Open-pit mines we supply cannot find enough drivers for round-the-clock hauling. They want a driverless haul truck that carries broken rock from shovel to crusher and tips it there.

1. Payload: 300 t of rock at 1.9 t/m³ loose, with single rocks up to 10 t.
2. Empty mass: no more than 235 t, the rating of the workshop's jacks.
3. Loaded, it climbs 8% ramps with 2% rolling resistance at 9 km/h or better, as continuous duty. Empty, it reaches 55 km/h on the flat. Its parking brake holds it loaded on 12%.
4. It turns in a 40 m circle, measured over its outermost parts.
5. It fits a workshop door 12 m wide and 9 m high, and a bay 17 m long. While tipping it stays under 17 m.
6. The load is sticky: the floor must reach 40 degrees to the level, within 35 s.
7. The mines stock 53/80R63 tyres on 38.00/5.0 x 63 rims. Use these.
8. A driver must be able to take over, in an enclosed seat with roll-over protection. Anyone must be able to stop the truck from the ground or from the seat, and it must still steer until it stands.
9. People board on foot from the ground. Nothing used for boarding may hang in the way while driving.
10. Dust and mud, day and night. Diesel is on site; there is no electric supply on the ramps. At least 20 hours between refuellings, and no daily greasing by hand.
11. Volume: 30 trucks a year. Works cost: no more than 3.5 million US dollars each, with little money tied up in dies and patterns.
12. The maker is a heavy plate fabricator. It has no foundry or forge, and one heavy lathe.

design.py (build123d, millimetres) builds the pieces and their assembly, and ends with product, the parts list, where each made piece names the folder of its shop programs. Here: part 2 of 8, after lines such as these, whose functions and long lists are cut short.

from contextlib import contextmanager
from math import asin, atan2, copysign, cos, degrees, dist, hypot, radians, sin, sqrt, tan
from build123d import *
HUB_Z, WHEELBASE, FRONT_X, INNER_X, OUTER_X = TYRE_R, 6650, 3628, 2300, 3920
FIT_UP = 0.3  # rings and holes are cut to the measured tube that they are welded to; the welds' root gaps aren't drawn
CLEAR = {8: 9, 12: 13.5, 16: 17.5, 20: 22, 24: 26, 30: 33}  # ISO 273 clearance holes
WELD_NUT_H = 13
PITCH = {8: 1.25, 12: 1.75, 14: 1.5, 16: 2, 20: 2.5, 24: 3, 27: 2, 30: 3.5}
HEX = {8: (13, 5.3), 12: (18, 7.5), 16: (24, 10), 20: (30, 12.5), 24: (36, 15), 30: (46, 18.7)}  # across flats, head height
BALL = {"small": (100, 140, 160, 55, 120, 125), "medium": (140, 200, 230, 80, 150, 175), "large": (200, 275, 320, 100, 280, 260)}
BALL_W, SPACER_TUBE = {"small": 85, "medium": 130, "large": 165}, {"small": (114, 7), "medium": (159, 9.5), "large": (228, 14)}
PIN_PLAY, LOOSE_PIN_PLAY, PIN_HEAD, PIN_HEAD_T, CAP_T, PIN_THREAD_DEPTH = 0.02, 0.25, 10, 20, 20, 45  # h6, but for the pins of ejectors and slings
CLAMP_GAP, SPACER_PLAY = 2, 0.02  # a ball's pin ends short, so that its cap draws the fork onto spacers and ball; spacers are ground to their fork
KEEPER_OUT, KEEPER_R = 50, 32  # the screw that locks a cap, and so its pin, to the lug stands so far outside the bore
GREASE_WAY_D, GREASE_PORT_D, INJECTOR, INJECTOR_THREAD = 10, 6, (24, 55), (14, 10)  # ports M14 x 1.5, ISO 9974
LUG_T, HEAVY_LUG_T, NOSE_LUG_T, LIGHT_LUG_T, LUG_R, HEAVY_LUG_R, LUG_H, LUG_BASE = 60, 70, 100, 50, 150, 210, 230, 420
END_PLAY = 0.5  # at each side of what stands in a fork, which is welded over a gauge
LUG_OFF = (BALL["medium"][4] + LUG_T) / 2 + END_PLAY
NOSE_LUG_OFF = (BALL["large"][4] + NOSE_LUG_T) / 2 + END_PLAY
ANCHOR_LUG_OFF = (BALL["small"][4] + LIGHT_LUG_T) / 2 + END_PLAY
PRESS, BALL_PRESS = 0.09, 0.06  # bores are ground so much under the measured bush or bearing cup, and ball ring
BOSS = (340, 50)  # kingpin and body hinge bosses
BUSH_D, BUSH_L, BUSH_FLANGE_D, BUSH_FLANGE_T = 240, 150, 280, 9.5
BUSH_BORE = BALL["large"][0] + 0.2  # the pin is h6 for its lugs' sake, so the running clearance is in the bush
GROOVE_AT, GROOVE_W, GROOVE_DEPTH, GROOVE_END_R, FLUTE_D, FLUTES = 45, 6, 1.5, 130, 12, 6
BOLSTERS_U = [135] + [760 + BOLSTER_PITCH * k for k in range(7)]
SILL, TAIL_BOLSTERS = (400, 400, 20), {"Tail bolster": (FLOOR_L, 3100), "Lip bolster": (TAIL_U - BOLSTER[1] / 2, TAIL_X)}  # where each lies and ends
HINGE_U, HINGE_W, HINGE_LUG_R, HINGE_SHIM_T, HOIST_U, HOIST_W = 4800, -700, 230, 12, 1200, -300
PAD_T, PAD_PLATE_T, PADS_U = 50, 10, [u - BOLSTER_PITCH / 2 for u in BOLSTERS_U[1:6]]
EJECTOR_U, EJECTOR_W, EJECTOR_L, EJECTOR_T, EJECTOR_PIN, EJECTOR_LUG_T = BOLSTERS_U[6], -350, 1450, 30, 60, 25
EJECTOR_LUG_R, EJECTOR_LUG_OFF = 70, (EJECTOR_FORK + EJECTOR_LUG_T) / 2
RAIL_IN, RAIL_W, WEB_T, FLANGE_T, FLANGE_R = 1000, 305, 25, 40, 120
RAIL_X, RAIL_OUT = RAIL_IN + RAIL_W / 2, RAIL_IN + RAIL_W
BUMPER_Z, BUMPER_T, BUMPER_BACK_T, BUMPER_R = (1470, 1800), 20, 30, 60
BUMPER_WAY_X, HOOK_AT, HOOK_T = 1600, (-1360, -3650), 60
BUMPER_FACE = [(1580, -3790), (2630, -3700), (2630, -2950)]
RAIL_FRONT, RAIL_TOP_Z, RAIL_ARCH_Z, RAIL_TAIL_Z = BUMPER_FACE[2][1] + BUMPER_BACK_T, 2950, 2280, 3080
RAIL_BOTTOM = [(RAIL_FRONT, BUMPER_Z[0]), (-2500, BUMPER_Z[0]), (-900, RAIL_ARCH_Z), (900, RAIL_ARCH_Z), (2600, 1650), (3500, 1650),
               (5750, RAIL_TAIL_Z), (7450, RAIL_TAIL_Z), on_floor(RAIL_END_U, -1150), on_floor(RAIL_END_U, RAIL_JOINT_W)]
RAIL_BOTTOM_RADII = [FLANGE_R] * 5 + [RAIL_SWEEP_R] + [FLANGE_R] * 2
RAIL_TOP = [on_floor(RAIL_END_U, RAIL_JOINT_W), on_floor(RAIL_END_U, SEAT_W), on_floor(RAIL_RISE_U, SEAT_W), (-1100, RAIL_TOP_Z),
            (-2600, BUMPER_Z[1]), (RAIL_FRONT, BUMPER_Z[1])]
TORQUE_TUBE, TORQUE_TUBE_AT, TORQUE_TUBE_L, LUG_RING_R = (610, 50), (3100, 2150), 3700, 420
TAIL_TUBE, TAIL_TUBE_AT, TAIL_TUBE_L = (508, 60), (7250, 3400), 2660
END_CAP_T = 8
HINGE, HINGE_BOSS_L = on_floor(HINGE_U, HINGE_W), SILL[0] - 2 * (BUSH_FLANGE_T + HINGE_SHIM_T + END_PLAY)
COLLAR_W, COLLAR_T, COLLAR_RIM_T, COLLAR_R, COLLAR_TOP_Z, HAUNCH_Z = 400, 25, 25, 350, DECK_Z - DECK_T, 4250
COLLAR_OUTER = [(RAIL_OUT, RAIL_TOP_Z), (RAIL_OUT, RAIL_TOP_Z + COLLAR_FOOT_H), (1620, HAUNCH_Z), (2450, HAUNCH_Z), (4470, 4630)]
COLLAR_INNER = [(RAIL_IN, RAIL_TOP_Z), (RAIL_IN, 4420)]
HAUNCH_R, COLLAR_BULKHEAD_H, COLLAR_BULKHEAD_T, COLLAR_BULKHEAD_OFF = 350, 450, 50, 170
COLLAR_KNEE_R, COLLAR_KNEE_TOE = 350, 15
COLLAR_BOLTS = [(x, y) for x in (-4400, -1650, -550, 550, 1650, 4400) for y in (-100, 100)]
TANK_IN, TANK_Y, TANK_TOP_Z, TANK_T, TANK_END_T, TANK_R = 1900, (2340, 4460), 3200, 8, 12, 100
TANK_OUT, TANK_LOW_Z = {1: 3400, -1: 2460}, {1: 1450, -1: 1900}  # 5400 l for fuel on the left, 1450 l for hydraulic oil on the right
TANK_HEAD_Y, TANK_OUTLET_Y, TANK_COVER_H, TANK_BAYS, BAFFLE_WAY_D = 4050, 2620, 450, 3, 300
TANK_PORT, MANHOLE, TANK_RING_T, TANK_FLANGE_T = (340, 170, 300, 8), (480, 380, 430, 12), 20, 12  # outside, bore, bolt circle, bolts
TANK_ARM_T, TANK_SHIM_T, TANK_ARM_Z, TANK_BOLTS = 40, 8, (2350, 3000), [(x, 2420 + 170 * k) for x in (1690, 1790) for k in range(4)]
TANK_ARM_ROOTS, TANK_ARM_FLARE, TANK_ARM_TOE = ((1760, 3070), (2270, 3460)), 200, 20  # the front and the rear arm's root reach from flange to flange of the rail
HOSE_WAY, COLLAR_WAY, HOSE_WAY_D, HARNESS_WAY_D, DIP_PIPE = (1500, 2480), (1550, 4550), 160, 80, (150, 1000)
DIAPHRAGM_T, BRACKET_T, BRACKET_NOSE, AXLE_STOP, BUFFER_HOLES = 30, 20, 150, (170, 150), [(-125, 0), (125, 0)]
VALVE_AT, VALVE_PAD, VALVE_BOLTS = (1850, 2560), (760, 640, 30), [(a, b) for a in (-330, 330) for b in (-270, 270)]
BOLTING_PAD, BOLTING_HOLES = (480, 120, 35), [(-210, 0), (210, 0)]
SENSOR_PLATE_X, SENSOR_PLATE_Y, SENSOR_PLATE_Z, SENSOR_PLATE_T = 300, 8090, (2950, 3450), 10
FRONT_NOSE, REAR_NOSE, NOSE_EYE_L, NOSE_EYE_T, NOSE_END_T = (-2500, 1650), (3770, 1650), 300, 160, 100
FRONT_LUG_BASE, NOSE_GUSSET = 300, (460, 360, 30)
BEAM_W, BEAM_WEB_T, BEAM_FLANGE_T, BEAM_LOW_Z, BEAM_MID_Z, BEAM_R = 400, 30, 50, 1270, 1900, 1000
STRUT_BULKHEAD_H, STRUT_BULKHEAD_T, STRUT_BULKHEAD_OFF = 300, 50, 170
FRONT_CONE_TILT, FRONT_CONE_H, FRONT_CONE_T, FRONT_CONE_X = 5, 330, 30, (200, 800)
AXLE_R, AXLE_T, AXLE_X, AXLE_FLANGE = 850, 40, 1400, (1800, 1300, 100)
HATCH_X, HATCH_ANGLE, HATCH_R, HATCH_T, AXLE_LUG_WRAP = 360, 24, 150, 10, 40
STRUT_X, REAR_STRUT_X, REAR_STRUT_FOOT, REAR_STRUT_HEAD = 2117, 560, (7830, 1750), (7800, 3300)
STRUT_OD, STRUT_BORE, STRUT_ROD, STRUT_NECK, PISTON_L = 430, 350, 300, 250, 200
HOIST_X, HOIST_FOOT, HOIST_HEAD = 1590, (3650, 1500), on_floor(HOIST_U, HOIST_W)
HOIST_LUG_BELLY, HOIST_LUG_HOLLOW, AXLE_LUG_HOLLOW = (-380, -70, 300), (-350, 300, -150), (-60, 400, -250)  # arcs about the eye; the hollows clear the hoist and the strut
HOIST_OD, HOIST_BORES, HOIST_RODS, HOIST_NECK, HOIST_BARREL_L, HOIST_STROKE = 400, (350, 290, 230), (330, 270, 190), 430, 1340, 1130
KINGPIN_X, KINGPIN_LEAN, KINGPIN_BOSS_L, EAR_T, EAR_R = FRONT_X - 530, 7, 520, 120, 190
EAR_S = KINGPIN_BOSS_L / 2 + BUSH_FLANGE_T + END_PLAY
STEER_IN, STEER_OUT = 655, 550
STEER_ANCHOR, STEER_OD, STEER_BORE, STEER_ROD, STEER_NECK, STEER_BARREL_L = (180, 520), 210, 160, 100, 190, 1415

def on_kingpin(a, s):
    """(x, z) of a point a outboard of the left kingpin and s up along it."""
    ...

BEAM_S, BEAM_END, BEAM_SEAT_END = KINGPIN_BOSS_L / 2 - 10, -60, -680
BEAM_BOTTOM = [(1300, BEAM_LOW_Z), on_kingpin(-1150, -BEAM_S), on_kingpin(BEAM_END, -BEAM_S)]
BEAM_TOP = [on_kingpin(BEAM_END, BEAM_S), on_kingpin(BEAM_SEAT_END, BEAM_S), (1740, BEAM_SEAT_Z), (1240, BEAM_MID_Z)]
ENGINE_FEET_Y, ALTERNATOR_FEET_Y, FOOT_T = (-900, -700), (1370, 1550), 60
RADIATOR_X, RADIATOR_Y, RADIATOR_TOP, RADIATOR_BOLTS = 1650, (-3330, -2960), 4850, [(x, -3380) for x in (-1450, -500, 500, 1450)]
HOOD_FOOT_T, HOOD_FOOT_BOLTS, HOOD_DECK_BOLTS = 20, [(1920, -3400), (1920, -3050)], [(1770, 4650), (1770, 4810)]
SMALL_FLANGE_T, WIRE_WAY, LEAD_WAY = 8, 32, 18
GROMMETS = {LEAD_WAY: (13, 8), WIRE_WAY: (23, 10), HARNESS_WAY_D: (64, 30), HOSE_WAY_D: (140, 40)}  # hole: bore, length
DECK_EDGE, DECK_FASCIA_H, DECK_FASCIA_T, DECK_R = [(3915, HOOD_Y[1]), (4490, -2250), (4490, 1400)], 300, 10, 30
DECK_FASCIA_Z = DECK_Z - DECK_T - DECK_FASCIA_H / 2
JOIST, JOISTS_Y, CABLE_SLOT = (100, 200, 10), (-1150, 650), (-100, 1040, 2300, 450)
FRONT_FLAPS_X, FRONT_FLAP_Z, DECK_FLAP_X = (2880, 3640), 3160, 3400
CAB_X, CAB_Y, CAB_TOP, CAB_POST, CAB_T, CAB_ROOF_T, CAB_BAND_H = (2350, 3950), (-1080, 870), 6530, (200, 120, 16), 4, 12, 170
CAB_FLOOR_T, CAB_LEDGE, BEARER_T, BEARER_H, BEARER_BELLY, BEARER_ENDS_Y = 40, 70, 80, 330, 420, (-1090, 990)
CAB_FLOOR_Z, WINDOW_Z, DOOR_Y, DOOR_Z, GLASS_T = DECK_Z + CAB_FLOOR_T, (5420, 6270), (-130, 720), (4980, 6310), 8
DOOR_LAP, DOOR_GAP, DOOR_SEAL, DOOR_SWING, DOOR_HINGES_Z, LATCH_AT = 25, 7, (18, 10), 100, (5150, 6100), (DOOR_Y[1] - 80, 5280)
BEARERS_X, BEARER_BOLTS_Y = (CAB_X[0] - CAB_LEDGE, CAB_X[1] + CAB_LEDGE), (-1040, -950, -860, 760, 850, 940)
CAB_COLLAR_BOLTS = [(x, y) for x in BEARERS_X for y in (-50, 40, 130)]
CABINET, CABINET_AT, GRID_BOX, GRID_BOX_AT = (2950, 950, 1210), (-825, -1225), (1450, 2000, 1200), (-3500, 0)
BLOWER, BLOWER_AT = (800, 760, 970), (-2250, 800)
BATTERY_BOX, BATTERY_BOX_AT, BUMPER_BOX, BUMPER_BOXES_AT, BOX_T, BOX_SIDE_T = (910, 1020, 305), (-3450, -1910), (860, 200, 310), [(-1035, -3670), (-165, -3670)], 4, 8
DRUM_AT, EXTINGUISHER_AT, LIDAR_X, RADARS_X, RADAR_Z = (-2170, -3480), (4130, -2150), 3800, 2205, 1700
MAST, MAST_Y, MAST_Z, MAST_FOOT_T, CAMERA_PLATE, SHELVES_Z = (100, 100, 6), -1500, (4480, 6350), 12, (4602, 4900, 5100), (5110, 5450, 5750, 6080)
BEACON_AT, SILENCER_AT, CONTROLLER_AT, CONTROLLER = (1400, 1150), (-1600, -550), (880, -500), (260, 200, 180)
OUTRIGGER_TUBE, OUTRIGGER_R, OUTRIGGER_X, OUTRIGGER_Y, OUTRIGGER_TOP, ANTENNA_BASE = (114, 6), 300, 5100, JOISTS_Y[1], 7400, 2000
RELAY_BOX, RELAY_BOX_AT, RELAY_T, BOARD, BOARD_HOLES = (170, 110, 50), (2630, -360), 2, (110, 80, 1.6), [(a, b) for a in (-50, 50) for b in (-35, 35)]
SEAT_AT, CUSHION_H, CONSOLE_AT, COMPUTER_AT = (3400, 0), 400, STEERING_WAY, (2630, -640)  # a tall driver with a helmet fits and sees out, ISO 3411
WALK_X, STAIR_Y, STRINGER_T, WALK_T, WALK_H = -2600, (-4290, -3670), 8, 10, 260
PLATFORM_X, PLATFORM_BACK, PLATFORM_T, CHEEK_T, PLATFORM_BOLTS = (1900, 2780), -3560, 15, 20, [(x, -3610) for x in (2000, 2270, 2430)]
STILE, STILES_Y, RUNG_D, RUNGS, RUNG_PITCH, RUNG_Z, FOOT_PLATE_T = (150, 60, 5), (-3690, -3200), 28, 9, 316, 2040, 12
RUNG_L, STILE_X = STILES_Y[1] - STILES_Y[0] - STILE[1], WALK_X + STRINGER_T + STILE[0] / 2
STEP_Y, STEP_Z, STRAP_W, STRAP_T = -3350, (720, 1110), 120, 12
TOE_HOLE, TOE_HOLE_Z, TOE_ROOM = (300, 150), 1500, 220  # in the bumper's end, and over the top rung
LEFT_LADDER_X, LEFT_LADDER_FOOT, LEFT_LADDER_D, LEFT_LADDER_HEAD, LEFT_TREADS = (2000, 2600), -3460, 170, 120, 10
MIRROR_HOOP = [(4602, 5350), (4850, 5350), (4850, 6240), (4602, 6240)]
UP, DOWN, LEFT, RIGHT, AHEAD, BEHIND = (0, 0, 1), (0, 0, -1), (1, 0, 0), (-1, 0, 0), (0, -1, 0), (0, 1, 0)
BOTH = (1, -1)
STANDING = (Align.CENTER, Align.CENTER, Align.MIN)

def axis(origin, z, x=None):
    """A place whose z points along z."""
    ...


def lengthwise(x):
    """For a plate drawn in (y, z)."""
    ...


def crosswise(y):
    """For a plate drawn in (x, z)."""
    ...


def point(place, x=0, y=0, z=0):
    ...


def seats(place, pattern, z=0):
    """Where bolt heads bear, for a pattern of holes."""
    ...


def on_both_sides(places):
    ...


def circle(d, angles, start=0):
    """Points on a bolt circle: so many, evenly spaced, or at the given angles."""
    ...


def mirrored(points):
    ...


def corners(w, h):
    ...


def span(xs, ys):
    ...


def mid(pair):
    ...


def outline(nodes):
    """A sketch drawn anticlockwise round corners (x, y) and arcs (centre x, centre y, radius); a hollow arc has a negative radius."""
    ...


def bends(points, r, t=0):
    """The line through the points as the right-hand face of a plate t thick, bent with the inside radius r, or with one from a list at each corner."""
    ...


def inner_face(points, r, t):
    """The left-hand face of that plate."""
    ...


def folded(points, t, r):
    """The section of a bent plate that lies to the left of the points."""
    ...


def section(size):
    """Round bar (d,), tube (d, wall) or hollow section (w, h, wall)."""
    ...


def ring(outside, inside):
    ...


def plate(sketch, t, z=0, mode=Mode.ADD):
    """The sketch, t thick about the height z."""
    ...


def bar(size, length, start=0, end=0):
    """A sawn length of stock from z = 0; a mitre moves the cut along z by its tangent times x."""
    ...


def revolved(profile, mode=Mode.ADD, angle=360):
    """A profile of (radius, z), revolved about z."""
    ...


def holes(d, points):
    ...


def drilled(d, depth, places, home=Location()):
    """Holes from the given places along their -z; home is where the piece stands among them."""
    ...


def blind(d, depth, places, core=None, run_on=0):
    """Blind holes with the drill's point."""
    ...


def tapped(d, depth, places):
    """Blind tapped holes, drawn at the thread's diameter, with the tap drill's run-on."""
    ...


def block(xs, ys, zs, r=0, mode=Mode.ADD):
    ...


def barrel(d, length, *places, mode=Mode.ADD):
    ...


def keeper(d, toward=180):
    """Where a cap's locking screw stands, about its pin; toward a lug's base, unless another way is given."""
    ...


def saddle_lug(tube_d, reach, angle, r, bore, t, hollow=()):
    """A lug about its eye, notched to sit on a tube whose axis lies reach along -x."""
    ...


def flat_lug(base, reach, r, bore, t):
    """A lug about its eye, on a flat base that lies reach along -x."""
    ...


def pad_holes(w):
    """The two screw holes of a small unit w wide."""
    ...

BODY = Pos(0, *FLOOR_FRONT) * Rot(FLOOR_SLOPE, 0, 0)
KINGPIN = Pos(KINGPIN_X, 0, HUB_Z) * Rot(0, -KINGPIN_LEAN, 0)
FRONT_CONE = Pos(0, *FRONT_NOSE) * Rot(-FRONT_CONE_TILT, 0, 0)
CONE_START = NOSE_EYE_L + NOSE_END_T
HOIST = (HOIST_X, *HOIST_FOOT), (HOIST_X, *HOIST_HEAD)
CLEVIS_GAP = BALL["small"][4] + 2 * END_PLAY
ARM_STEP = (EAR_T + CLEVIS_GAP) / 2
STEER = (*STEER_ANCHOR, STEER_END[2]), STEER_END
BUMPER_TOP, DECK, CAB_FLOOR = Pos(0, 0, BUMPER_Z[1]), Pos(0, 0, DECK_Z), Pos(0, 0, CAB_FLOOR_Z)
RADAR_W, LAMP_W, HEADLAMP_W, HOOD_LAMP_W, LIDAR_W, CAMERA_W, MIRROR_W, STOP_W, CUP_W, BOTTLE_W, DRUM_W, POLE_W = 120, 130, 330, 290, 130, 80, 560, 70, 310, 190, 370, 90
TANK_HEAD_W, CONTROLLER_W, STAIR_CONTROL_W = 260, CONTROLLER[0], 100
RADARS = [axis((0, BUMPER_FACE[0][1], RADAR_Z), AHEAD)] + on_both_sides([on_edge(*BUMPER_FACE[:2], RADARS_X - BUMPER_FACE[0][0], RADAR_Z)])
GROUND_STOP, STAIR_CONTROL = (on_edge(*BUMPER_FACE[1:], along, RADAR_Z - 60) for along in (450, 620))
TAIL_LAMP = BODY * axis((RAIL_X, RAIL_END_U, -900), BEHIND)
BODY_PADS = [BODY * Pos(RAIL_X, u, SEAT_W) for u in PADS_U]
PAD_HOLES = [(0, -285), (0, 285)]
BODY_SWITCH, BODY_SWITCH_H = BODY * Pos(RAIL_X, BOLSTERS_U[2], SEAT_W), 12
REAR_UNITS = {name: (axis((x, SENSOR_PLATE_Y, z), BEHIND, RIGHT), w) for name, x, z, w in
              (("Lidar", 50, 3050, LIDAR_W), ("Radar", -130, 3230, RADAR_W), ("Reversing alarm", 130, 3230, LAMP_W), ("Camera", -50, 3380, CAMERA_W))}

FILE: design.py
DECK_FLAP = axis((DECK_FLAP_X, DECK_EDGE[2][1], DECK_FASCIA_Z), BEHIND, RIGHT)
FLAP_HANGER = BODY * crosswise(BOLSTERS_U[2])
BODY_FLAP_AT = (3570, -280)
MAST_FOOT = axis((DECK_EDGE[2][0], MAST_Y, DECK_FASCIA_Z), LEFT)
MAST_BOLTS = [(-90, 0), (90, 0)]
CAMERAS = [axis((-mid(CAMERA_PLATE[:2]) - 30, MAST_Y - 4, z + 165), AHEAD, UP) for z in (SHELVES_Z[0], SHELVES_Z[2], SHELVES_Z[3] - 30)]
MIRROR = axis((4715, MAST_Y + 4, mid([z for _, z in MIRROR_HOOP[1:3]])), BEHIND, UP)
EXTINGUISHERS, BEACON = on_both_sides([DECK * Pos(*EXTINGUISHER_AT)]), DECK * Pos(*BEACON_AT)
OUTRIGGER = axis((DECK_EDGE[2][0], OUTRIGGER_Y, DECK_FASCIA_Z), LEFT)
ANTENNA_BAR = axis((OUTRIGGER_X, OUTRIGGER_Y - ANTENNA_BASE / 2 - POLE_W, OUTRIGGER_TOP + MAST[1] / 2), BEHIND)
ANTENNAS = [axis((OUTRIGGER_X, OUTRIGGER_Y - s * ANTENNA_BASE / 2, OUTRIGGER_TOP + MAST[1]), UP, BEHIND) for s in BOTH]
DRUM = BUMPER_TOP * Pos(*DRUM_AT) * Rot(0, 0, 90)
BUMPER_BOXES, BATTERIES = [BUMPER_TOP * Pos(*at) for at in BUMPER_BOXES_AT], DECK * Pos(*BATTERY_BOX_AT)
DECK_UNITS = {"Drive cabinet": (CABINET, DECK * Pos(*CABINET_AT)), "Grid box": (GRID_BOX, DECK * Pos(*GRID_BOX_AT)), "Blower": (BLOWER, DECK * Pos(*BLOWER_AT))}
SILENCER, SILENCER_HOLES = axis((*SILENCER_AT, COLLAR_TOP_Z), DOWN), corners(900, 300)
LADDER_FOOT_BOLTS = [(STILE_X, mid(STILES_Y) + y) for y in (-130, 130)]
STEP_BOLTS = [(WALK_X + STRAP_W / 2, STEP_Y + y) for y in (-120, 120)]
LEFT_FOOT_BOLTS = [(mid(LEFT_LADDER_X) + x, LEFT_LADDER_FOOT + 60) for x in (-200, 200)]
LEFT_HEAD_BOLTS = [(mid(LEFT_LADDER_X) + x, DECK_FASCIA_Z) for x in (-200, 200)]
HATCH_SEATS = [Pos(0, WHEELBASE, HUB_Z) * Rot(a - 90, 0, 0) * Pos(x, 0, AXLE_R + HATCH_T + 0.1) for a in (-HATCH_ANGLE - 3, HATCH_ANGLE + 3) for x in (60 - HATCH_X, HATCH_X - 60)]
SEAT, CONSOLE, COMPUTER, RELAYS = (CAB_FLOOR * Pos(*at) for at in (SEAT_AT, CONSOLE_AT, COMPUTER_AT, RELAY_BOX_AT))
CHAIR_W, CONSOLE_W, COMPUTER_W = 540, 800, 400
DOOR_WALL_X = CAB_X[0] - CAB_T
DOOR_X = DOOR_WALL_X - DOOR_GAP  # its inner face
HINGE_REACH, HINGE_LEAF_T, LATCH_W = 24, 8, 60
DOOR_HINGES = [axis((DOOR_WALL_X - HINGE_REACH, DOOR_Y[0] - 45, z), UP, RIGHT) for z in DOOR_HINGES_Z]
WALL_LEAF_SEATS = [axis((HINGE_LEAF_T - HINGE_REACH, 45, z), LEFT) for z in (-30, 30)]
DOOR_LEAF_SEATS = [axis((HINGE_LEAF_T - HINGE_REACH + DOOR_GAP + CAB_T, -80, z), LEFT) for z in (-30, 30)]
LATCH = axis((DOOR_X, *LATCH_AT), LEFT, UP)


def screws(places, w):
    """Seats of the screws of small units."""
    return [seat for place in places for seat in seats(place, pad_holes(w), SMALL_FLANGE_T)]


def box_holes(size):
    return [(40 - size[0] / 2, 0), (size[0] / 2 - 40, 0)]


def lid_seats(size, lap=BOX_T, z=22, inset=80):
    """Seats of the screws through a lid's skirts."""
    return [axis((x, s * (size[1] / 2 + lap), size[2] - z), (0, s, 0)) for s in BOTH for x in (inset - size[0] / 2, size[0] / 2 - inset)]


# ================================================================ frame
def make_rail_web():
    with BuildPart() as part:
        plate(outline(bends(RAIL_BOTTOM, RAIL_BOTTOM_RADII, FLANGE_T)[:-1] + bends(RAIL_TOP, FLANGE_R, FLANGE_T)[1:]), WEB_T)
        holes(TORQUE_TUBE[0] + FIT_UP, [TORQUE_TUBE_AT])
        holes(TAIL_TUBE[0] + FIT_UP, [TAIL_TUBE_AT])
        holes(BOSS[0] + FIT_UP, [HINGE])
    return part.part


def make_rail_bottom():
    with BuildPart() as part:
        plate(folded(RAIL_BOTTOM, FLANGE_T, RAIL_BOTTOM_RADII), RAIL_W - 2 * WEB_T)
        drilled(8, FLANGE_T, seats(TAIL_LAMP, pad_holes(LAMP_W)), lengthwise(RAIL_X))
    return part.part


def make_rail_top():
    home = lengthwise(RAIL_X)
    with BuildPart() as part:
        plate(folded(RAIL_TOP, FLANGE_T, FLANGE_R), RAIL_W - 2 * WEB_T)
        drilled(30, FLANGE_T, [Pos(RAIL_X, y, RAIL_TOP_Z) for y in ENGINE_FEET_Y + ALTERNATOR_FEET_Y], home)
        drilled(16, FLANGE_T, [seat for place in BODY_PADS for seat in seats(place, PAD_HOLES)], home)
        drilled(8, FLANGE_T, seats(BODY_SWITCH, pad_holes(CAMERA_W)), home)
    return part.part


DIAPHRAGM_H = RAIL_TOP_Z - RAIL_ARCH_Z - 2 * FLANGE_T


def make_rail_diaphragm():
    """Stands in the rail under a collar plate, or behind a lug of a lateral link."""
    with BuildPart() as part:
        plate(outline(span((WEB_T - RAIL_W / 2, RAIL_W / 2 - WEB_T), (0, DIAPHRAGM_H))), DIAPHRAGM_T)
    return part.part


def make_axle_stop():
    """Its buffer meets the axle box before a rear tyre can meet the body."""
    with BuildPart() as part:
        plate(outline(span((-RAIL_W / 2, RAIL_W / 2), (-AXLE_STOP[0], 0))), AXLE_STOP[1])
        tapped(16, 25, seats(crosswise(-AXLE_STOP[0]), BUFFER_HOLES))
    return part.part


def make_axle_buffer():
    with BuildPart() as part:
        block((-150, 150), (-70, 70), (0, PAD_PLATE_T))
        block((-100, 100), (-70, 70), (PAD_PLATE_T, PAD_T), 20)
        holes(CLEAR[16], BUFFER_HOLES)
    return part.part


def make_bolting_pad():
    with BuildPart() as part:
        plate(outline(corners(*BOLTING_PAD[:2])), BOLTING_PAD[2])
        holes(20, BOLTING_HOLES)
    return part.part


def make_sensor_arm():
    """Reaches from the tail tube to behind the struts."""
    (y, z), back = TAIL_TUBE_AT, SENSOR_PLATE_Y - SENSOR_PLATE_T
    with BuildPart() as part:
        plate(outline([(y + a, z + b) for a, b in circle(TAIL_TUBE[0], [10, -60])] + [(back, SENSOR_PLATE_Z[0] + 150), (back, SENSOR_PLATE_Z[1])]), SENSOR_PLATE_T)
        holes(TAIL_TUBE[0], [TAIL_TUBE_AT])
    return part.part


def make_sensor_plate():
    home = crosswise(SENSOR_PLATE_Y - SENSOR_PLATE_T / 2)
    with BuildPart() as part:
        plate(outline(span((-SENSOR_PLATE_X, SENSOR_PLATE_X), SENSOR_PLATE_Z)), SENSOR_PLATE_T)
        for place, w in REAR_UNITS.values():
            drilled(8, SENSOR_PLATE_T, seats(place, pad_holes(w)), home)
            drilled(WIRE_WAY, SENSOR_PLATE_T, [place], home)
    return part.part


def make_tow_hook():
    with BuildPart() as part:
        plate(outline([(-60, 0), (40, -130, 100), (150, -185, 45), (180, -110), (135, -110), (85, -105, -40), (70, 0)]), HOOK_T)
    return part.part


def make_torque_tube():
    with BuildPart() as part:
        bar(TORQUE_TUBE, TORQUE_TUBE_L)
    return part.part


def make_tube_diaphragm():
    """Stands in the torque tube under a hoist's lug, welded from the open end."""
    with BuildPart() as part:
        plate(section((TORQUE_TUBE[0] - 2 * TORQUE_TUBE[1] - FIT_UP,)), FLANGE_T)
    return part.part


def make_tail_tube():
    with BuildPart() as part:
        bar(TAIL_TUBE, TAIL_TUBE_L)
    return part.part


def end_cap(size):
    """Closes a tube or hollow section; it covers half the wall and leaves the rest to the weld."""
    with BuildPart() as part:
        with BuildSketch():
            RectangleRounded(size[0] - size[2], size[1] - size[2], 1.5 * size[2]) if len(size) == 3 else Circle((size[0] - size[1]) / 2)
        extrude(amount=END_CAP_T)
    return part.part


def make_torque_tube_cap():
    return end_cap(TORQUE_TUBE)


def make_tail_tube_cap():
    return end_cap(TAIL_TUBE)


def boss(length):
    with BuildPart() as part:
        bar(BOSS, length)
    return part.part


def make_hinge_boss():
    return boss(HINGE_BOSS_L)


def make_hinge_shim():
    """A pack that is made up to the gap found beside each hinge boss, drawn as one"""
    with BuildPart() as part:
        plate(ring(BUSH_FLANGE_D, BALL["large"][0] + FIT_UP), HINGE_SHIM_T, -HINGE_SHIM_T / 2)
    return part.part


BUMPER_PLAN = mirrored(BUMPER_FACE) + BUMPER_FACE
BUMPER_H = BUMPER_Z[1] - BUMPER_Z[0]


def make_bumper_face():
    home = Pos(0, 0, mid(BUMPER_Z))
    with BuildPart() as part:
        plate(folded(BUMPER_PLAN, BUMPER_T, BUMPER_R), BUMPER_H)
        drilled(8, BUMPER_T + SMALL_FLANGE_T, screws(RADARS, RADAR_W) + screws([GROUND_STOP], STOP_W) + screws([STAIR_CONTROL], STAIR_CONTROL_W), home)
        drilled(WIRE_WAY, BUMPER_T, RADARS + [GROUND_STOP, STAIR_CONTROL], home)
        with Locations(home.inverse() * Pos(-BUMPER_FACE[2][0], STEP_Y, TOE_HOLE_Z)):
            Box(3 * BUMPER_T, *TOE_HOLE, align=STANDING, mode=Mode.SUBTRACT)
    return part.part


def make_bumper_back():
    with BuildPart() as part:
        plate(outline(corners(2 * BUMPER_FACE[2][0], BUMPER_H)), BUMPER_BACK_T)
        holes(HARNESS_WAY_D, [(-BUMPER_WAY_X, 0), (BUMPER_WAY_X, 0)])
    return part.part

def make_bumper_top():
    with BuildPart() as part:
        plate(outline(inner_face(BUMPER_PLAN, BUMPER_R, BUMPER_T)), BUMPER_T)
        holes(20, HOOD_FOOT_BOLTS + mirrored(HOOD_FOOT_BOLTS) + RADIATOR_BOLTS)
        holes(16, PLATFORM_BOLTS + LADDER_FOOT_BOLTS + LEFT_FOOT_BOLTS)
        drilled(12, BUMPER_T, [seat for box in BUMPER_BOXES for seat in seats(box, box_holes(BUMPER_BOX))], BUMPER_TOP * Pos(0, 0, -BUMPER_T / 2))
        drilled(8, BUMPER_T, seats(DRUM, pad_holes(DRUM_W)), BUMPER_TOP * Pos(0, 0, -BUMPER_T / 2))
    return part.part


def make_bumper_bottom():
    with BuildPart() as part:
        plate(outline(inner_face(BUMPER_PLAN, BUMPER_R, BUMPER_T)), BUMPER_T)
        holes(16, STEP_BOLTS)
        holes(40, [(x, -3100) for x in (-1900, -600, 0, 600, 1900)])  # drains
    return part.part


def make_bumper_rib():
    with BuildPart() as part:
        plate(outline(corners(BUMPER_FACE[2][1] - BUMPER_FACE[0][1] - BUMPER_T, BUMPER_H - 2 * BUMPER_T)), BUMPER_T)
        holes(120, [(0, 0)])
    return part.part


def make_collar_plate():
    outer = bends(COLLAR_OUTER, HAUNCH_R, COLLAR_RIM_T)
    inner = bends(mirrored(COLLAR_INNER[::-1]) + COLLAR_INNER[::-1], COLLAR_R, COLLAR_RIM_T)
    tip = COLLAR_OUTER[-1][0]
    with BuildPart() as part:
        plate(outline(outer + [(tip, COLLAR_TOP_Z), (-tip, COLLAR_TOP_Z)] + mirrored(outer) + inner), COLLAR_T)
        holes(HOSE_WAY_D, [COLLAR_WAY])
    return part.part


def make_collar_arch():
    with BuildPart() as part:
        plate(folded(mirrored(COLLAR_INNER[::-1]) + COLLAR_INNER[::-1], COLLAR_RIM_T, COLLAR_R), COLLAR_W - 2 * COLLAR_T)
    return part.part


def make_collar_haunch():
    with BuildPart() as part:
        plate(folded(COLLAR_OUTER, COLLAR_RIM_T, HAUNCH_R), COLLAR_W - 2 * COLLAR_T)
    return part.part


def make_collar_cap():
    with BuildPart() as part:
        plate(outline(corners(2 * COLLAR_OUTER[-1][0], COLLAR_W - 2 * COLLAR_T)), COLLAR_RIM_T)
        holes(24, COLLAR_BOLTS)
        holes(30, CAB_COLLAR_BOLTS)
    return part.part


def make_collar_bulkhead():
    """Stands on the haunch across both lugs of a front strut, and takes their thrust into the collar plates."""
    with BuildPart() as part:
        plate(outline(span((COLLAR_T - COLLAR_W / 2, COLLAR_W / 2 - COLLAR_T), (0, COLLAR_BULKHEAD_H))), COLLAR_BULKHEAD_T)
    return part.part


def make_collar_knee():
    """Stands on a rail's web behind the collar, and rounds the corner between them."""
    r, toe = COLLAR_KNEE_R, COLLAR_KNEE_TOE
    with BuildPart() as part:
        plate(outline(span((0, r), (0, r))), WEB_T)
        holes(2 * r, [(r + toe, r + toe)])
    return part.part


def deck_bracket(reach):
    """Stands out from the collar, and takes the middle of the joist that lies reach from the collar's middle."""
    root, tip, step, seat = COLLAR_W / 2, reach + JOIST[0] / 2, reach - JOIST[0] / 2 - 10, COLLAR_TOP_Z - JOIST[1]
    with BuildPart() as part:
        plate(outline([(root, COLLAR_INNER[1][1]), (tip, seat - BRACKET_NOSE), (tip, seat), (step, seat), (step, COLLAR_TOP_Z), (root, COLLAR_TOP_Z)]), BRACKET_T)
    return part.part


def make_front_deck_bracket():
    return deck_bracket(-JOISTS_Y[0])


def make_rear_deck_bracket():
    return deck_bracket(JOISTS_Y[1])


def cab_bearer(points, bolts_y):
    with BuildPart() as part:
        plate(outline([(y, COLLAR_TOP_Z - depth) for y, depth in points]), BEARER_T)
        tapped(30, 60, [axis((y, COLLAR_TOP_Z, 0), BEHIND) for y in bolts_y])
    return part.part


def make_cab_bearer():
    """Ties the front of the cab's roll-over frame to the collar."""
    root, end = -COLLAR_W / 2, BEARER_ENDS_Y[0]
    return cab_bearer([(root, BEARER_H), (root, 0), (end, 0), (end, JOIST[1]), (BEARER_BOLTS_Y[2], BEARER_H)], BEARER_BOLTS_Y[:3])


def make_rear_cab_bearer():
    """Ties the back of the roll-over frame to the collar; the rear joist lies in its notch."""
    root, end, (near, far) = COLLAR_W / 2, BEARER_ENDS_Y[1], (JOISTS_Y[1] - s * (JOIST[0] / 2 + 10) for s in BOTH)
    notch = [(far, 0), (far, JOIST[1]), (near, JOIST[1]), (near, 0)]
    return cab_bearer([(root, BEARER_H), (near, BEARER_BELLY), (far, BEARER_BELLY), (end, JOIST[1]), (end, 0), *notch, (root, 0)], BEARER_BOLTS_Y[3:])


def make_strut_lug():
    with BuildPart() as part:
        flat_lug(LUG_BASE, LUG_H, LUG_R, BALL["medium"][0], LUG_T)
        holes(20, keeper(BALL["medium"][0]))
    return part.part


def make_front_nose_lug():
    with BuildPart() as part:
        flat_lug(FRONT_LUG_BASE, FRONT_NOSE[0] - RAIL_FRONT, HEAVY_LUG_R, BALL["large"][0], NOSE_LUG_T)
        holes(20, keeper(BALL["large"][0]))
    return part.part


def make_nose_gusset():
    """Stays a front nose lug sideways, next to the bumper's top or bottom plate."""
    wide, long, t = NOSE_GUSSET
    with BuildPart() as part:
        plate(outline([(0, 0), (wide, 0), (wide, t), (t, long), (0, long)]), t)
    return part.part


def ring_lug(eye_at, r, bore, t, belly=(), hollow=()):
    """Goes right round the torque tube, keeps it round and twists it by its whole girth."""
    reach = dist(eye_at, TORQUE_TUBE_AT)
    with BuildPart() as part:
        plate(outline([(-reach, 0, LUG_RING_R), *belly, (0, 0, r), *hollow]), t)
        holes(TORQUE_TUBE[0] + FIT_UP, [(-reach, 0)])
        holes(bore, [(0, 0)])
        holes(20, keeper(bore))
    return part.part


def make_rear_nose_lug():
    return ring_lug(REAR_NOSE, HEAVY_LUG_R, BALL["large"][0], NOSE_LUG_T)


def make_hoist_foot_lug():
    return ring_lug(HOIST_FOOT, LUG_R, BALL["medium"][0], LUG_T, [HOIST_LUG_BELLY], [HOIST_LUG_HOLLOW])


def make_tail_lug():
    with BuildPart() as part:
        saddle_lug(TAIL_TUBE[0], dist(REAR_STRUT_HEAD, TAIL_TUBE_AT), 75, LUG_R, BALL["medium"][0], LUG_T)
        holes(20, keeper(BALL["medium"][0]))
    return part.part


def tank_arm(root):
    lower, upper = ([(RAIL_OUT, toe), (RAIL_OUT + TANK_ARM_TOE, toe), (RAIL_OUT + TANK_ARM_FLARE, z), (TANK_IN - 50, z)] for toe, z in zip(root, TANK_ARM_Z))
    with BuildPart() as part:
        plate(outline(bends(lower, [0, TANK_ARM_FLARE]) + bends(upper[::-1], [TANK_ARM_FLARE, 0])), TANK_ARM_T)
        holes(30, TANK_BOLTS)
        holes(HOSE_WAY_D, [HOSE_WAY])
    return part.part


def make_tank_arm():
    return tank_arm(TANK_ARM_ROOTS[0])


def make_rear_tank_arm():
    return tank_arm(TANK_ARM_ROOTS[1])


def make_tank_shim():
    """A pack that is made up to the gap found between an arm and the tank's ear, drawn as one"""
    with BuildPart() as part:
        plate(outline(span((TANK_BOLTS[0][0] - 50, TANK_BOLTS[-1][0] + 50), TANK_ARM_Z)), TANK_SHIM_T)
        holes(CLEAR[30], TANK_BOLTS)
    return part.part


def make_valve_pad():
    with BuildPart() as part:
        plate(outline(corners(*VALVE_PAD[:2])), VALVE_PAD[2])
        holes(20, VALVE_BOLTS)
    return part.part


TANK_L = TANK_Y[1] - TANK_Y[0] - 2 * TANK_END_T


def tank_section(side):
    return [(TANK_IN, TANK_TOP_Z - TANK_T), (TANK_IN, TANK_LOW_Z[side]), (TANK_OUT[side], TANK_LOW_Z[side]), (TANK_OUT[side], TANK_TOP_Z - TANK_T)]


def tank_ports(side):
    """Where head, outlet and cleaning cover stand, as if that side's tank hung on the left."""
    x, low = mid((TANK_IN, TANK_OUT[side])), TANK_LOW_Z[side]
    return Pos(x, TANK_HEAD_Y, TANK_TOP_Z), axis((x, TANK_OUTLET_Y, low), DOWN), axis((TANK_OUT[side], mid(TANK_Y), low + TANK_COVER_H), LEFT)


def tank_tub(side):
    (_, outlet, cover), home = tank_ports(side), crosswise(mid(TANK_Y))
    with BuildPart() as part:
        plate(folded(tank_section(side), TANK_T, TANK_R), TANK_L)
        drilled(TANK_PORT[1], TANK_T, [outlet], home)
        drilled(MANHOLE[1], TANK_T, [cover], home)
        if side < 0:
            mirror(about=Plane.XY, mode=Mode.REPLACE)
    return part.part


def tank_end(side):
    ear = TANK_BOLTS[0][0] - 70
    with BuildPart() as part:
        plate(outline([(ear, TANK_ARM_Z[1]), (ear, TANK_ARM_Z[0]), (TANK_IN, TANK_ARM_Z[0] - 250), *bends(tank_section(side), TANK_R, TANK_T)[1:-1],
                       (TANK_OUT[side], TANK_TOP_Z), (TANK_IN, TANK_TOP_Z)]), TANK_END_T)
        holes(CLEAR[30], TANK_BOLTS)
    return part.part


def tank_top(side):
    with BuildPart() as part:
        plate(outline(corners(TANK_OUT[side] - TANK_IN, TANK_L)), TANK_T)
        holes(TANK_PORT[1], [(0, TANK_HEAD_Y - mid(TANK_Y))])
    return part.part


def tank_baffle(side):
    """Carries floor and walls and stills the surge; its notches let the bays drain and breathe."""
    x, low = mid((TANK_IN, TANK_OUT[side])), TANK_LOW_Z[side]
    with BuildPart() as part:
        plate(outline(inner_face(tank_section(side), TANK_R, TANK_T)), TANK_T)
        holes(BAFFLE_WAY_D, [(x, low + TANK_COVER_H)])
        holes(100, [(x, low + TANK_T), (x, TANK_TOP_Z - TANK_T)])
    return part.part


def make_tank_tub():
    return tank_tub(1)


def make_tank_end():
    return tank_end(1)


def make_tank_top():
    return tank_top(1)


def make_tank_baffle():
    return tank_baffle(1)


def make_oil_tank_tub():
    return tank_tub(-1)


def make_oil_tank_end():
    return tank_end(-1)


def make_oil_tank_top():
    return tank_top(-1)


def make_oil_tank_baffle():
    return tank_baffle(-1)


def tank_ring(size):
    with BuildPart() as part:
        plate(ring(*size[:2]), TANK_RING_T, TANK_RING_T / 2)
        holes(12, circle(*size[2:]))
    return part.part


def make_port_ring():
    return tank_ring(TANK_PORT)


def make_manhole_ring():
    return tank_ring(MANHOLE)


def tank_flange(size):
    plate(section(size[:1]), TANK_FLANGE_T, TANK_FLANGE_T / 2)
    holes(CLEAR[12], circle(*size[2:]))


def make_tank_cover():
    """Set on liquid gasket"""
    with BuildPart() as part:
        tank_flange(MANHOLE)
    return part.part


def make_tank_head():
    """Breather, level sender and return filter; its pipe ends below the level."""
    r, pipe = TANK_HEAD_W / 2 - 5, DIP_PIPE[0] / 2
    with BuildPart() as part:
        tank_flange(TANK_PORT)
        revolved([(0, 0), (pipe - 5, 0), (pipe - 5, -DIP_PIPE[1]), (pipe, -DIP_PIPE[1]), (pipe, 0), (r, 0), (r, 230), (60, 230), (60, 260), (0, 260)])
    return part.part


TANK_VALVE = (220, 110)


def make_tank_valve():
    """Shuts the outlet; the tank is filled and drained from the ground by the coupling in its side."""
    middle = TANK_VALVE[1] - 45
    with BuildPart() as part:
        barrel(*TANK_VALVE, Location())
        tank_flange(TANK_PORT)
        barrel(70, 260, Rot(0, 0, 180 / TANK_PORT[3]) * axis((0, 0, middle), LEFT))
        barrel(40, 200, Rot(0, 0, -180 / TANK_PORT[3]) * axis((0, 0, middle), LEFT))  # stem
    return part.part


# ================================================================ pins, bushes and bearings
def pin_holes(d):
    return [(0, -d / 4), (0, d / 4)] if d >= 100 else [(0, 0)]


def grease_ports(name):
    """Where the drilling to each of a pin's bearings starts: in its head, and for a second bearing in its end."""
    d, fork, short, feeds = PINS[name]
    return [Pos(-d / 4, 0, PIN_HEAD_T), axis((-d / 4, 0, short - fork), DOWN)][:len(feeds)]


# name: diameter, width over its fork, how far it ends short of that, and where its bearings stand about the fork's middle
PINS = {"Kingpin": (BALL["large"][0], 2 * (EAR_S + EAR_T), 0, [s * (KINGPIN_BOSS_L / 2 - GROOVE_AT) for s in BOTH]),
        "Hinge pin": (BALL["large"][0], SILL[0] + 2 * HEAVY_LUG_T, 0, [s * (HINGE_BOSS_L / 2 - GROOVE_AT) for s in BOTH]),
        "Nose pin": (BALL["large"][0], 2 * NOSE_LUG_OFF + NOSE_LUG_T, CLAMP_GAP, [0]),
        "Strut pin": (BALL["medium"][0], 2 * LUG_OFF + LUG_T, CLAMP_GAP, [0]),
        "Arm pin": (BALL["small"][0], EAR_T + 2 * (CLEVIS_GAP + LIGHT_LUG_T), CLAMP_GAP, [s * ARM_STEP for s in BOTH]),
        "Anchor pin": (BALL["small"][0], 2 * ANCHOR_LUG_OFF + LIGHT_LUG_T, CLAMP_GAP, [0]),
        "Ejector pin": (EJECTOR_PIN, 2 * EJECTOR_LUG_OFF + EJECTOR_LUG_T, 0, [])}


def pin(name, play=PIN_PLAY):
    """A headed pin; its shank points to -z, and its cap is screwed on its end. A stepped drilling leads grease to each bearing."""
    d, fork, short, feeds = PINS[name]
    r, head, length = (d - play) / 2, d / 2 + PIN_HEAD, fork - short
    with BuildPart() as part:
        revolved([(0, -length), (r - 3, -length), (r, 3 - length), (r, 0), (head, 0), (head, PIN_HEAD_T - 2), (head - 2, PIN_HEAD_T), (0, PIN_HEAD_T)])
        tapped(20, PIN_THREAD_DEPTH, seats(axis((0, 0, -length), DOWN), pin_holes(d)))
        for port, feed in zip(grease_ports(name), feeds):
            thread, deep, z = INJECTOR_THREAD[0], INJECTOR_THREAD[1] + 3, feed - fork / 2
            depth = abs(port.position.Z - z) + GREASE_PORT_D
            blind(thread, deep, [port], thread - PITCH[thread], depth / 2)
            blind(GREASE_WAY_D, depth, [port])
            drilled(GREASE_PORT_D, d / 4, [axis((-d / 2, 0, z), RIGHT)])
    return part.part


def make_kingpin():
    return pin("Kingpin")


def make_hinge_pin():
    return pin("Hinge pin")


def make_nose_pin():
    return pin("Nose pin")


def make_strut_pin():
    return pin("Strut pin")


def make_arm_pin():
    return pin("Arm pin")


def make_anchor_pin():
    return pin("Anchor pin")


def make_ejector_pin():
    return pin("Ejector pin", LOOSE_PIN_PLAY)


def pin_cap(d, locked=True, ported=True):
    """Its tail is screwed to the lug, so that the pin can't turn."""
    with BuildPart() as part:
        plate(outline([(0, 0, d / 2 + PIN_HEAD), (*keeper(d, 0)[0], KEEPER_R)]) if locked else section((d + 2 * PIN_HEAD,)), CAP_T, CAP_T / 2)
        holes(CLEAR[20], pin_holes(d) + keeper(d, 0) * locked)
        if ported:
            holes(INJECTOR[0] + 2, [(-d / 4, 0)])
    return part.part


def make_pin_cap_200():
    return pin_cap(BALL["large"][0])


def make_pin_cap_140():
    return pin_cap(BALL["medium"][0], ported=False)


def make_pin_cap_100():
    return pin_cap(BALL["small"][0])


def make_pin_cap_60():
    return pin_cap(EJECTOR_PIN, locked=False, ported=False)


BANJO_Z = INJECTOR[1] - 15


def make_grease_injector():
    """Screwed into a pin; the supply line runs through its banjo and on to the next."""
    (d, high), (thread, length) = INJECTOR, INJECTOR_THREAD
    with BuildPart() as part:
        with BuildSketch():
            RegularPolygon(d / 2 - 1, 6)
        extrude(amount=high)
        barrel(d, d, Pos(0, 0, BANJO_Z - d / 2))
        barrel(thread, length, Pos(0, 0, -length))
    return part.part


FLUTE_CIRCLE = BUSH_BORE + 2 * GROOVE_DEPTH - FLUTE_D


def make_bush():
    """Flanged; the flange stands on z = 0 and takes the thrust. Grease spreads round a groove, and along flutes onto the flange."""
    bore, r, flange = BUSH_BORE / 2, (BUSH_D + PRESS) / 2, BUSH_FLANGE_D / 2
    with BuildPart() as part:
        revolved([(bore, -BUSH_L), (r - 1, -BUSH_L), (r, 3 - BUSH_L), (r, 0), (flange, 0), (flange, BUSH_FLANGE_T), (bore + 1, BUSH_FLANGE_T), (bore, BUSH_FLANGE_T - 1)])
        plate(section((BUSH_BORE + 4 * GROOVE_DEPTH,)), GROOVE_W, -GROOVE_AT, Mode.SUBTRACT)
        barrel(FLUTE_D, GROOVE_AT + BUSH_FLANGE_T, *seats(Pos(0, 0, -GROOVE_AT), circle(FLUTE_CIRCLE, FLUTES)), mode=Mode.SUBTRACT)
        with BuildSketch(Plane.XY.offset(BUSH_FLANGE_T)):
            with PolarLocations(mid((FLUTE_CIRCLE / 2, GROOVE_END_R)), FLUTES):
                SlotCenterToCenter(GROOVE_END_R - FLUTE_CIRCLE / 2, GROOVE_W)
        extrude(amount=-GROOVE_DEPTH, mode=Mode.SUBTRACT)
    return part.part


def make_ball(size):
    """Inner ring of a spherical plain bearing, with its grease groove and holes."""
    bore, ball = BALL[size][:2]
    with BuildPart() as part:
        Sphere(ball / 2)
        Cylinder(ball, BALL_W[size], mode=Mode.INTERSECT)
        holes(bore, [(0, 0)])
        plate(section((bore + 4 * GROOVE_DEPTH,)), 2 * GROOVE_W, mode=Mode.SUBTRACT)
        drilled(GREASE_PORT_D, 2 * ball, [axis((0, ball, 0), BEHIND)])
    return part.part


SPACER_L = {size: (BALL[size][4] - BALL_W[size]) / 2 + END_PLAY - SPACER_PLAY for size in BALL}


def spacer(size):
    """Stands on the pin between a ball and a lug."""
    with BuildPart() as part:
        bar(SPACER_TUBE[size], SPACER_L[size])
    return part.part


def make_small_spacer():
    return spacer("small")


def make_medium_spacer():
    return spacer("medium")


def make_large_spacer():
    return spacer("large")


def make_ball_ring(size):
    _, ball, outside, width, _, _ = BALL[size]
    with BuildPart() as part:
        Cylinder(outside / 2, width)
        Sphere(ball / 2 + 0.1, mode=Mode.SUBTRACT)
    return part.part


def make_bearing_cone(size):
    """Tapered roller bearing, inner ring with its rollers; the large end stands on z = 0."""
    r, depth, width = size[0] / 2, (size[1] - size[0]) / 2, size[2]
    with BuildPart() as part:
        revolved([(r, 0), (r + 0.44 * depth, 0), (r + 0.25 * depth, width), (r, width)])
    return part.part


def make_bearing_cup(size):
    r, depth, width = size[0] / 2 + 0.1, (size[1] - size[0]) / 2, size[2]
    with BuildPart() as part:
        revolved([(r + 0.44 * depth, 0), (size[1] / 2, 0), (size[1] / 2, width), (r + 0.25 * depth, width)])
    return part.part


def make_hub_seal(shaft, bore):
    with BuildPart() as part:
        revolved([(shaft / 2 + 2, 0), (bore / 2, 0), (bore / 2, 35), (bore / 2 - 12, 35), (bore / 2 - 12, 12), (shaft / 2 + 12, 12), (shaft / 2 + 6, 30), (shaft / 2 - 0.5, 26)])
    return part.part


def make_grommet(hole):
    """Its flange stands on z = 0."""
    r, (bore, length) = hole / 2, GROMMETS[hole]
    with BuildPart() as part:
        revolved([(bore / 2, -length), (r + 0.2, -length), (r + 0.2, 0), (1.1 * r + 2, 0), (1.1 * r + 2, 3), (bore / 2, 3)])
    return part.part


def make_bolt(d, length):
    flats, head = HEX[d]
    with BuildPart() as part:
        with BuildSketch():
            RegularPolygon(flats / 2, 6, major_radius=False)
        extrude(amount=head)
        barrel(d, length, Pos(0, 0, -length))
    return part.part


def make_weld_nut():
    return make_nut(16, WELD_NUT_H)


def make_nut(d, height):
    with BuildPart() as part:
        with BuildSketch():
            RegularPolygon(HEX[d][0] / 2, 6, major_radius=False)
            Circle(d / 2, mode=Mode.SUBTRACT)
        extrude(amount=height)
    return part.part


# ================================================================ struts and cylinders; z runs from an eye toward the other, x along its pin
def eye(size, neck):
    r, width = BALL[size][5], BALL[size][3]
    block((-width / 2, width / 2), (-0.7 * r, 0.7 * r), (0, neck))
    barrel(2 * r, width, axis((-width / 2, 0, 0), LEFT))
    drilled(BALL[size][2] - BALL_PRESS, width, [axis((width / 2, 0, 0), LEFT)])


def cylinder_barrel(size, neck, outside, bore, rod, end, room):
    floor, gland = neck + 50, rod / 2 + 0.1
    with BuildPart() as part:
        revolved([(0, neck), (outside / 2 - 20, neck), (outside / 2, neck + 20), (outside / 2, end), (gland, end), (gland, floor + room), (bore / 2, floor + room),
                  (bore / 2, floor), (0, floor)])
        eye(size, neck)
    return part.part


def cylinder_rod(size, neck, bore, rod, top, piston):
    with BuildPart() as part:
        revolved([(0, neck), (rod / 2, neck), (rod / 2, top - piston), (bore / 2 - 0.1, top - piston), (bore / 2 - 0.1, top), (0, top)])
        eye(size, neck)
    return part.part


def make_strut_barrel(ends, bump, droop):
    return cylinder_barrel("medium", STRUT_NECK, STRUT_OD, STRUT_BORE, STRUT_ROD, dist(*ends) - STRUT_NECK - bump - 40, bump + droop + PISTON_L)


def make_strut_rod(ends, bump):
    return cylinder_rod("medium", STRUT_NECK, STRUT_BORE, STRUT_ROD, dist(*ends) - STRUT_NECK - 50 - bump, PISTON_L)


def make_steering_barrel():
    return cylinder_barrel("small", STEER_NECK, STEER_OD, STEER_BORE, STEER_ROD, STEER_NECK + STEER_BARREL_L, STEER_IN + STEER_OUT + 120)


def make_steering_rod():
    return cylinder_rod("small", STEER_NECK, STEER_BORE, STEER_ROD, dist(*STEER) - STEER_NECK - 50 - STEER_IN, 120)


def make_hoist_stage(k):
    """The barrel (0), two sleeves and the rod (3) of a three-stage cylinder, each about the foot's eye."""
    base, top, width = HOIST_NECK + 40 * k, HOIST_NECK + HOIST_BARREL_L + 40 * k, BALL["medium"][3]
    piston = HOIST_BARREL_L - 80 - HOIST_STROKE
    outside = [(0, base), (HOIST_OD / 2, base), (HOIST_OD / 2, top)] if k == 0 else \
        [(0, base), (HOIST_BORES[k - 1] / 2 - 0.1, base), (HOIST_BORES[k - 1] / 2 - 0.1, base + piston), (HOIST_RODS[k - 1] / 2, base + piston), (HOIST_RODS[k - 1] / 2, top)]
    inside = [(0, top)] if k == 3 else \
        [(HOIST_RODS[k] / 2 + 0.1, top), (HOIST_RODS[k] / 2 + 0.1, top - 40), (HOIST_BORES[k] / 2, top - 40), (HOIST_BORES[k] / 2, base + 40), (0, base + 40)]
    eye_z, neck = (0, (0, base)) if k == 0 else (dist(*HOIST), (top, dist(*HOIST)))
    with BuildPart() as part:
        revolved(outside + inside)
        if k in (0, 3):
            block((-width / 2, width / 2), (-130 + 15 * k, 130 - 15 * k), neck)
            barrel(2 * BALL["medium"][5], width, axis((-width / 2, 0, eye_z), LEFT))
            drilled(BALL["medium"][2] - BALL_PRESS, width, [axis((width / 2, 0, eye_z), LEFT)])
    return part.part


# ================================================================ front axle and steering
def make_beam_web():
    low, high = BEAM_BOTTOM[:-1] + [on_kingpin(20, -BEAM_S)], [on_kingpin(20, BEAM_S)] + BEAM_TOP[1:]
    with BuildPart() as part:
        plate(outline(bends(mirrored(low) + low, BEAM_R, BEAM_FLANGE_T) + bends(high + mirrored(high), BEAM_R, BEAM_FLANGE_T)), BEAM_WEB_T)
    return part.part


def beam_flange(points):
    with BuildPart() as part:
        plate(folded(points, BEAM_FLANGE_T, BEAM_R), BEAM_W - 2 * BEAM_WEB_T)
        drilled(BOSS[0] + FIT_UP, 800, on_both_sides([KINGPIN * Pos(0, 0, 400)]), crosswise(0))
    return part.part


def make_beam_bottom():
    return beam_flange(mirrored(BEAM_BOTTOM) + BEAM_BOTTOM)


def make_beam_top():
    return beam_flange(BEAM_TOP + mirrored(BEAM_TOP))


def make_kingpin_boss():
    return boss(KINGPIN_BOSS_L)


def cone_root(height):
    """How far behind its nose the front cone meets the beam, at that height above its axis."""
    a = radians(FRONT_CONE_TILT)
    return (-BEAM_W / 2 - FRONT_NOSE[0] - height * sin(a)) / cos(a)


BEAM_INSIDE = (BEAM_WEB_T - BEAM_W / 2, BEAM_W / 2 - BEAM_WEB_T)

BEAM_SHELF_Z = point(FRONT_CONE, 0, cone_root(FRONT_CONE_H / 2), FRONT_CONE_H / 2).Z - FRONT_CONE_T / 2
BEAM_BAY = FRONT_CONE_X[1] - BEAM_WEB_T / 2


def make_beam_bulkhead():
    """Three stand in the beam behind the nose cone, and keep its section square under the brakes' torque."""
    with BuildPart() as part:
        plate(outline(span(BEAM_INSIDE, (BEAM_LOW_Z + BEAM_FLANGE_T, BEAM_MID_Z - BEAM_FLANGE_T))), BEAM_WEB_T)
    return part.part


def make_strut_bulkhead():
    """Stands under the beam's top across both lugs of a strut, and takes their thrust into the webs."""
    with BuildPart() as part:
        plate(outline(span(BEAM_INSIDE, (-STRUT_BULKHEAD_H, 0))), STRUT_BULKHEAD_T)
    return part.part


def make_beam_shelf():
    """Carries the cone's top skin on through the beam, between two bulkheads."""
    with BuildPart() as part:
        plate(outline(span((BEAM_WEB_T / 2, BEAM_BAY - BEAM_WEB_T / 2), BEAM_INSIDE)), FRONT_CONE_T)
    return part.part


def cone_skin(height):
    """A skin of the front nose cone, whose edge at that height above the cone's axis meets the beam."""
    side = [(FRONT_CONE_X[0], CONE_START), (FRONT_CONE_X[1], cone_root(height))]
    with BuildPart() as part:
        plate(outline(side + mirrored(side)), FRONT_CONE_T)
        holes(300, [(0, 1650)])
    return part.part


def make_front_cone_top():
    return cone_skin(FRONT_CONE_H / 2)


def make_front_cone_bottom():
    return cone_skin(FRONT_CONE_T - FRONT_CONE_H / 2)


FRONT_CONE_SIDE = (FRONT_CONE_X[0] - 35, CONE_START + 5), (FRONT_CONE_X[1] - 40, 2285)


def make_front_cone_side():
    """Its inner edge meets the beam, and leaves a vee for the weld."""
    (x0, y0), (x1, y1) = FRONT_CONE_SIDE
    splay, half = atan2(x1 - x0, y1 - y0), FRONT_CONE_H / 2 - FRONT_CONE_T
    root = [((cone_root(h) - y0 - FRONT_CONE_T / 2 * sin(splay)) / cos(splay), h) for h in (-half, half)]
    with BuildPart() as part:
        plate(outline([(0, -half), *root, (0, half)]), FRONT_CONE_T)
    return part.part


def make_front_nose_plate():
    with BuildPart() as part:
        plate(outline(corners(2 * FRONT_CONE_X[0], FRONT_CONE_H)), NOSE_END_T)
    return part.part
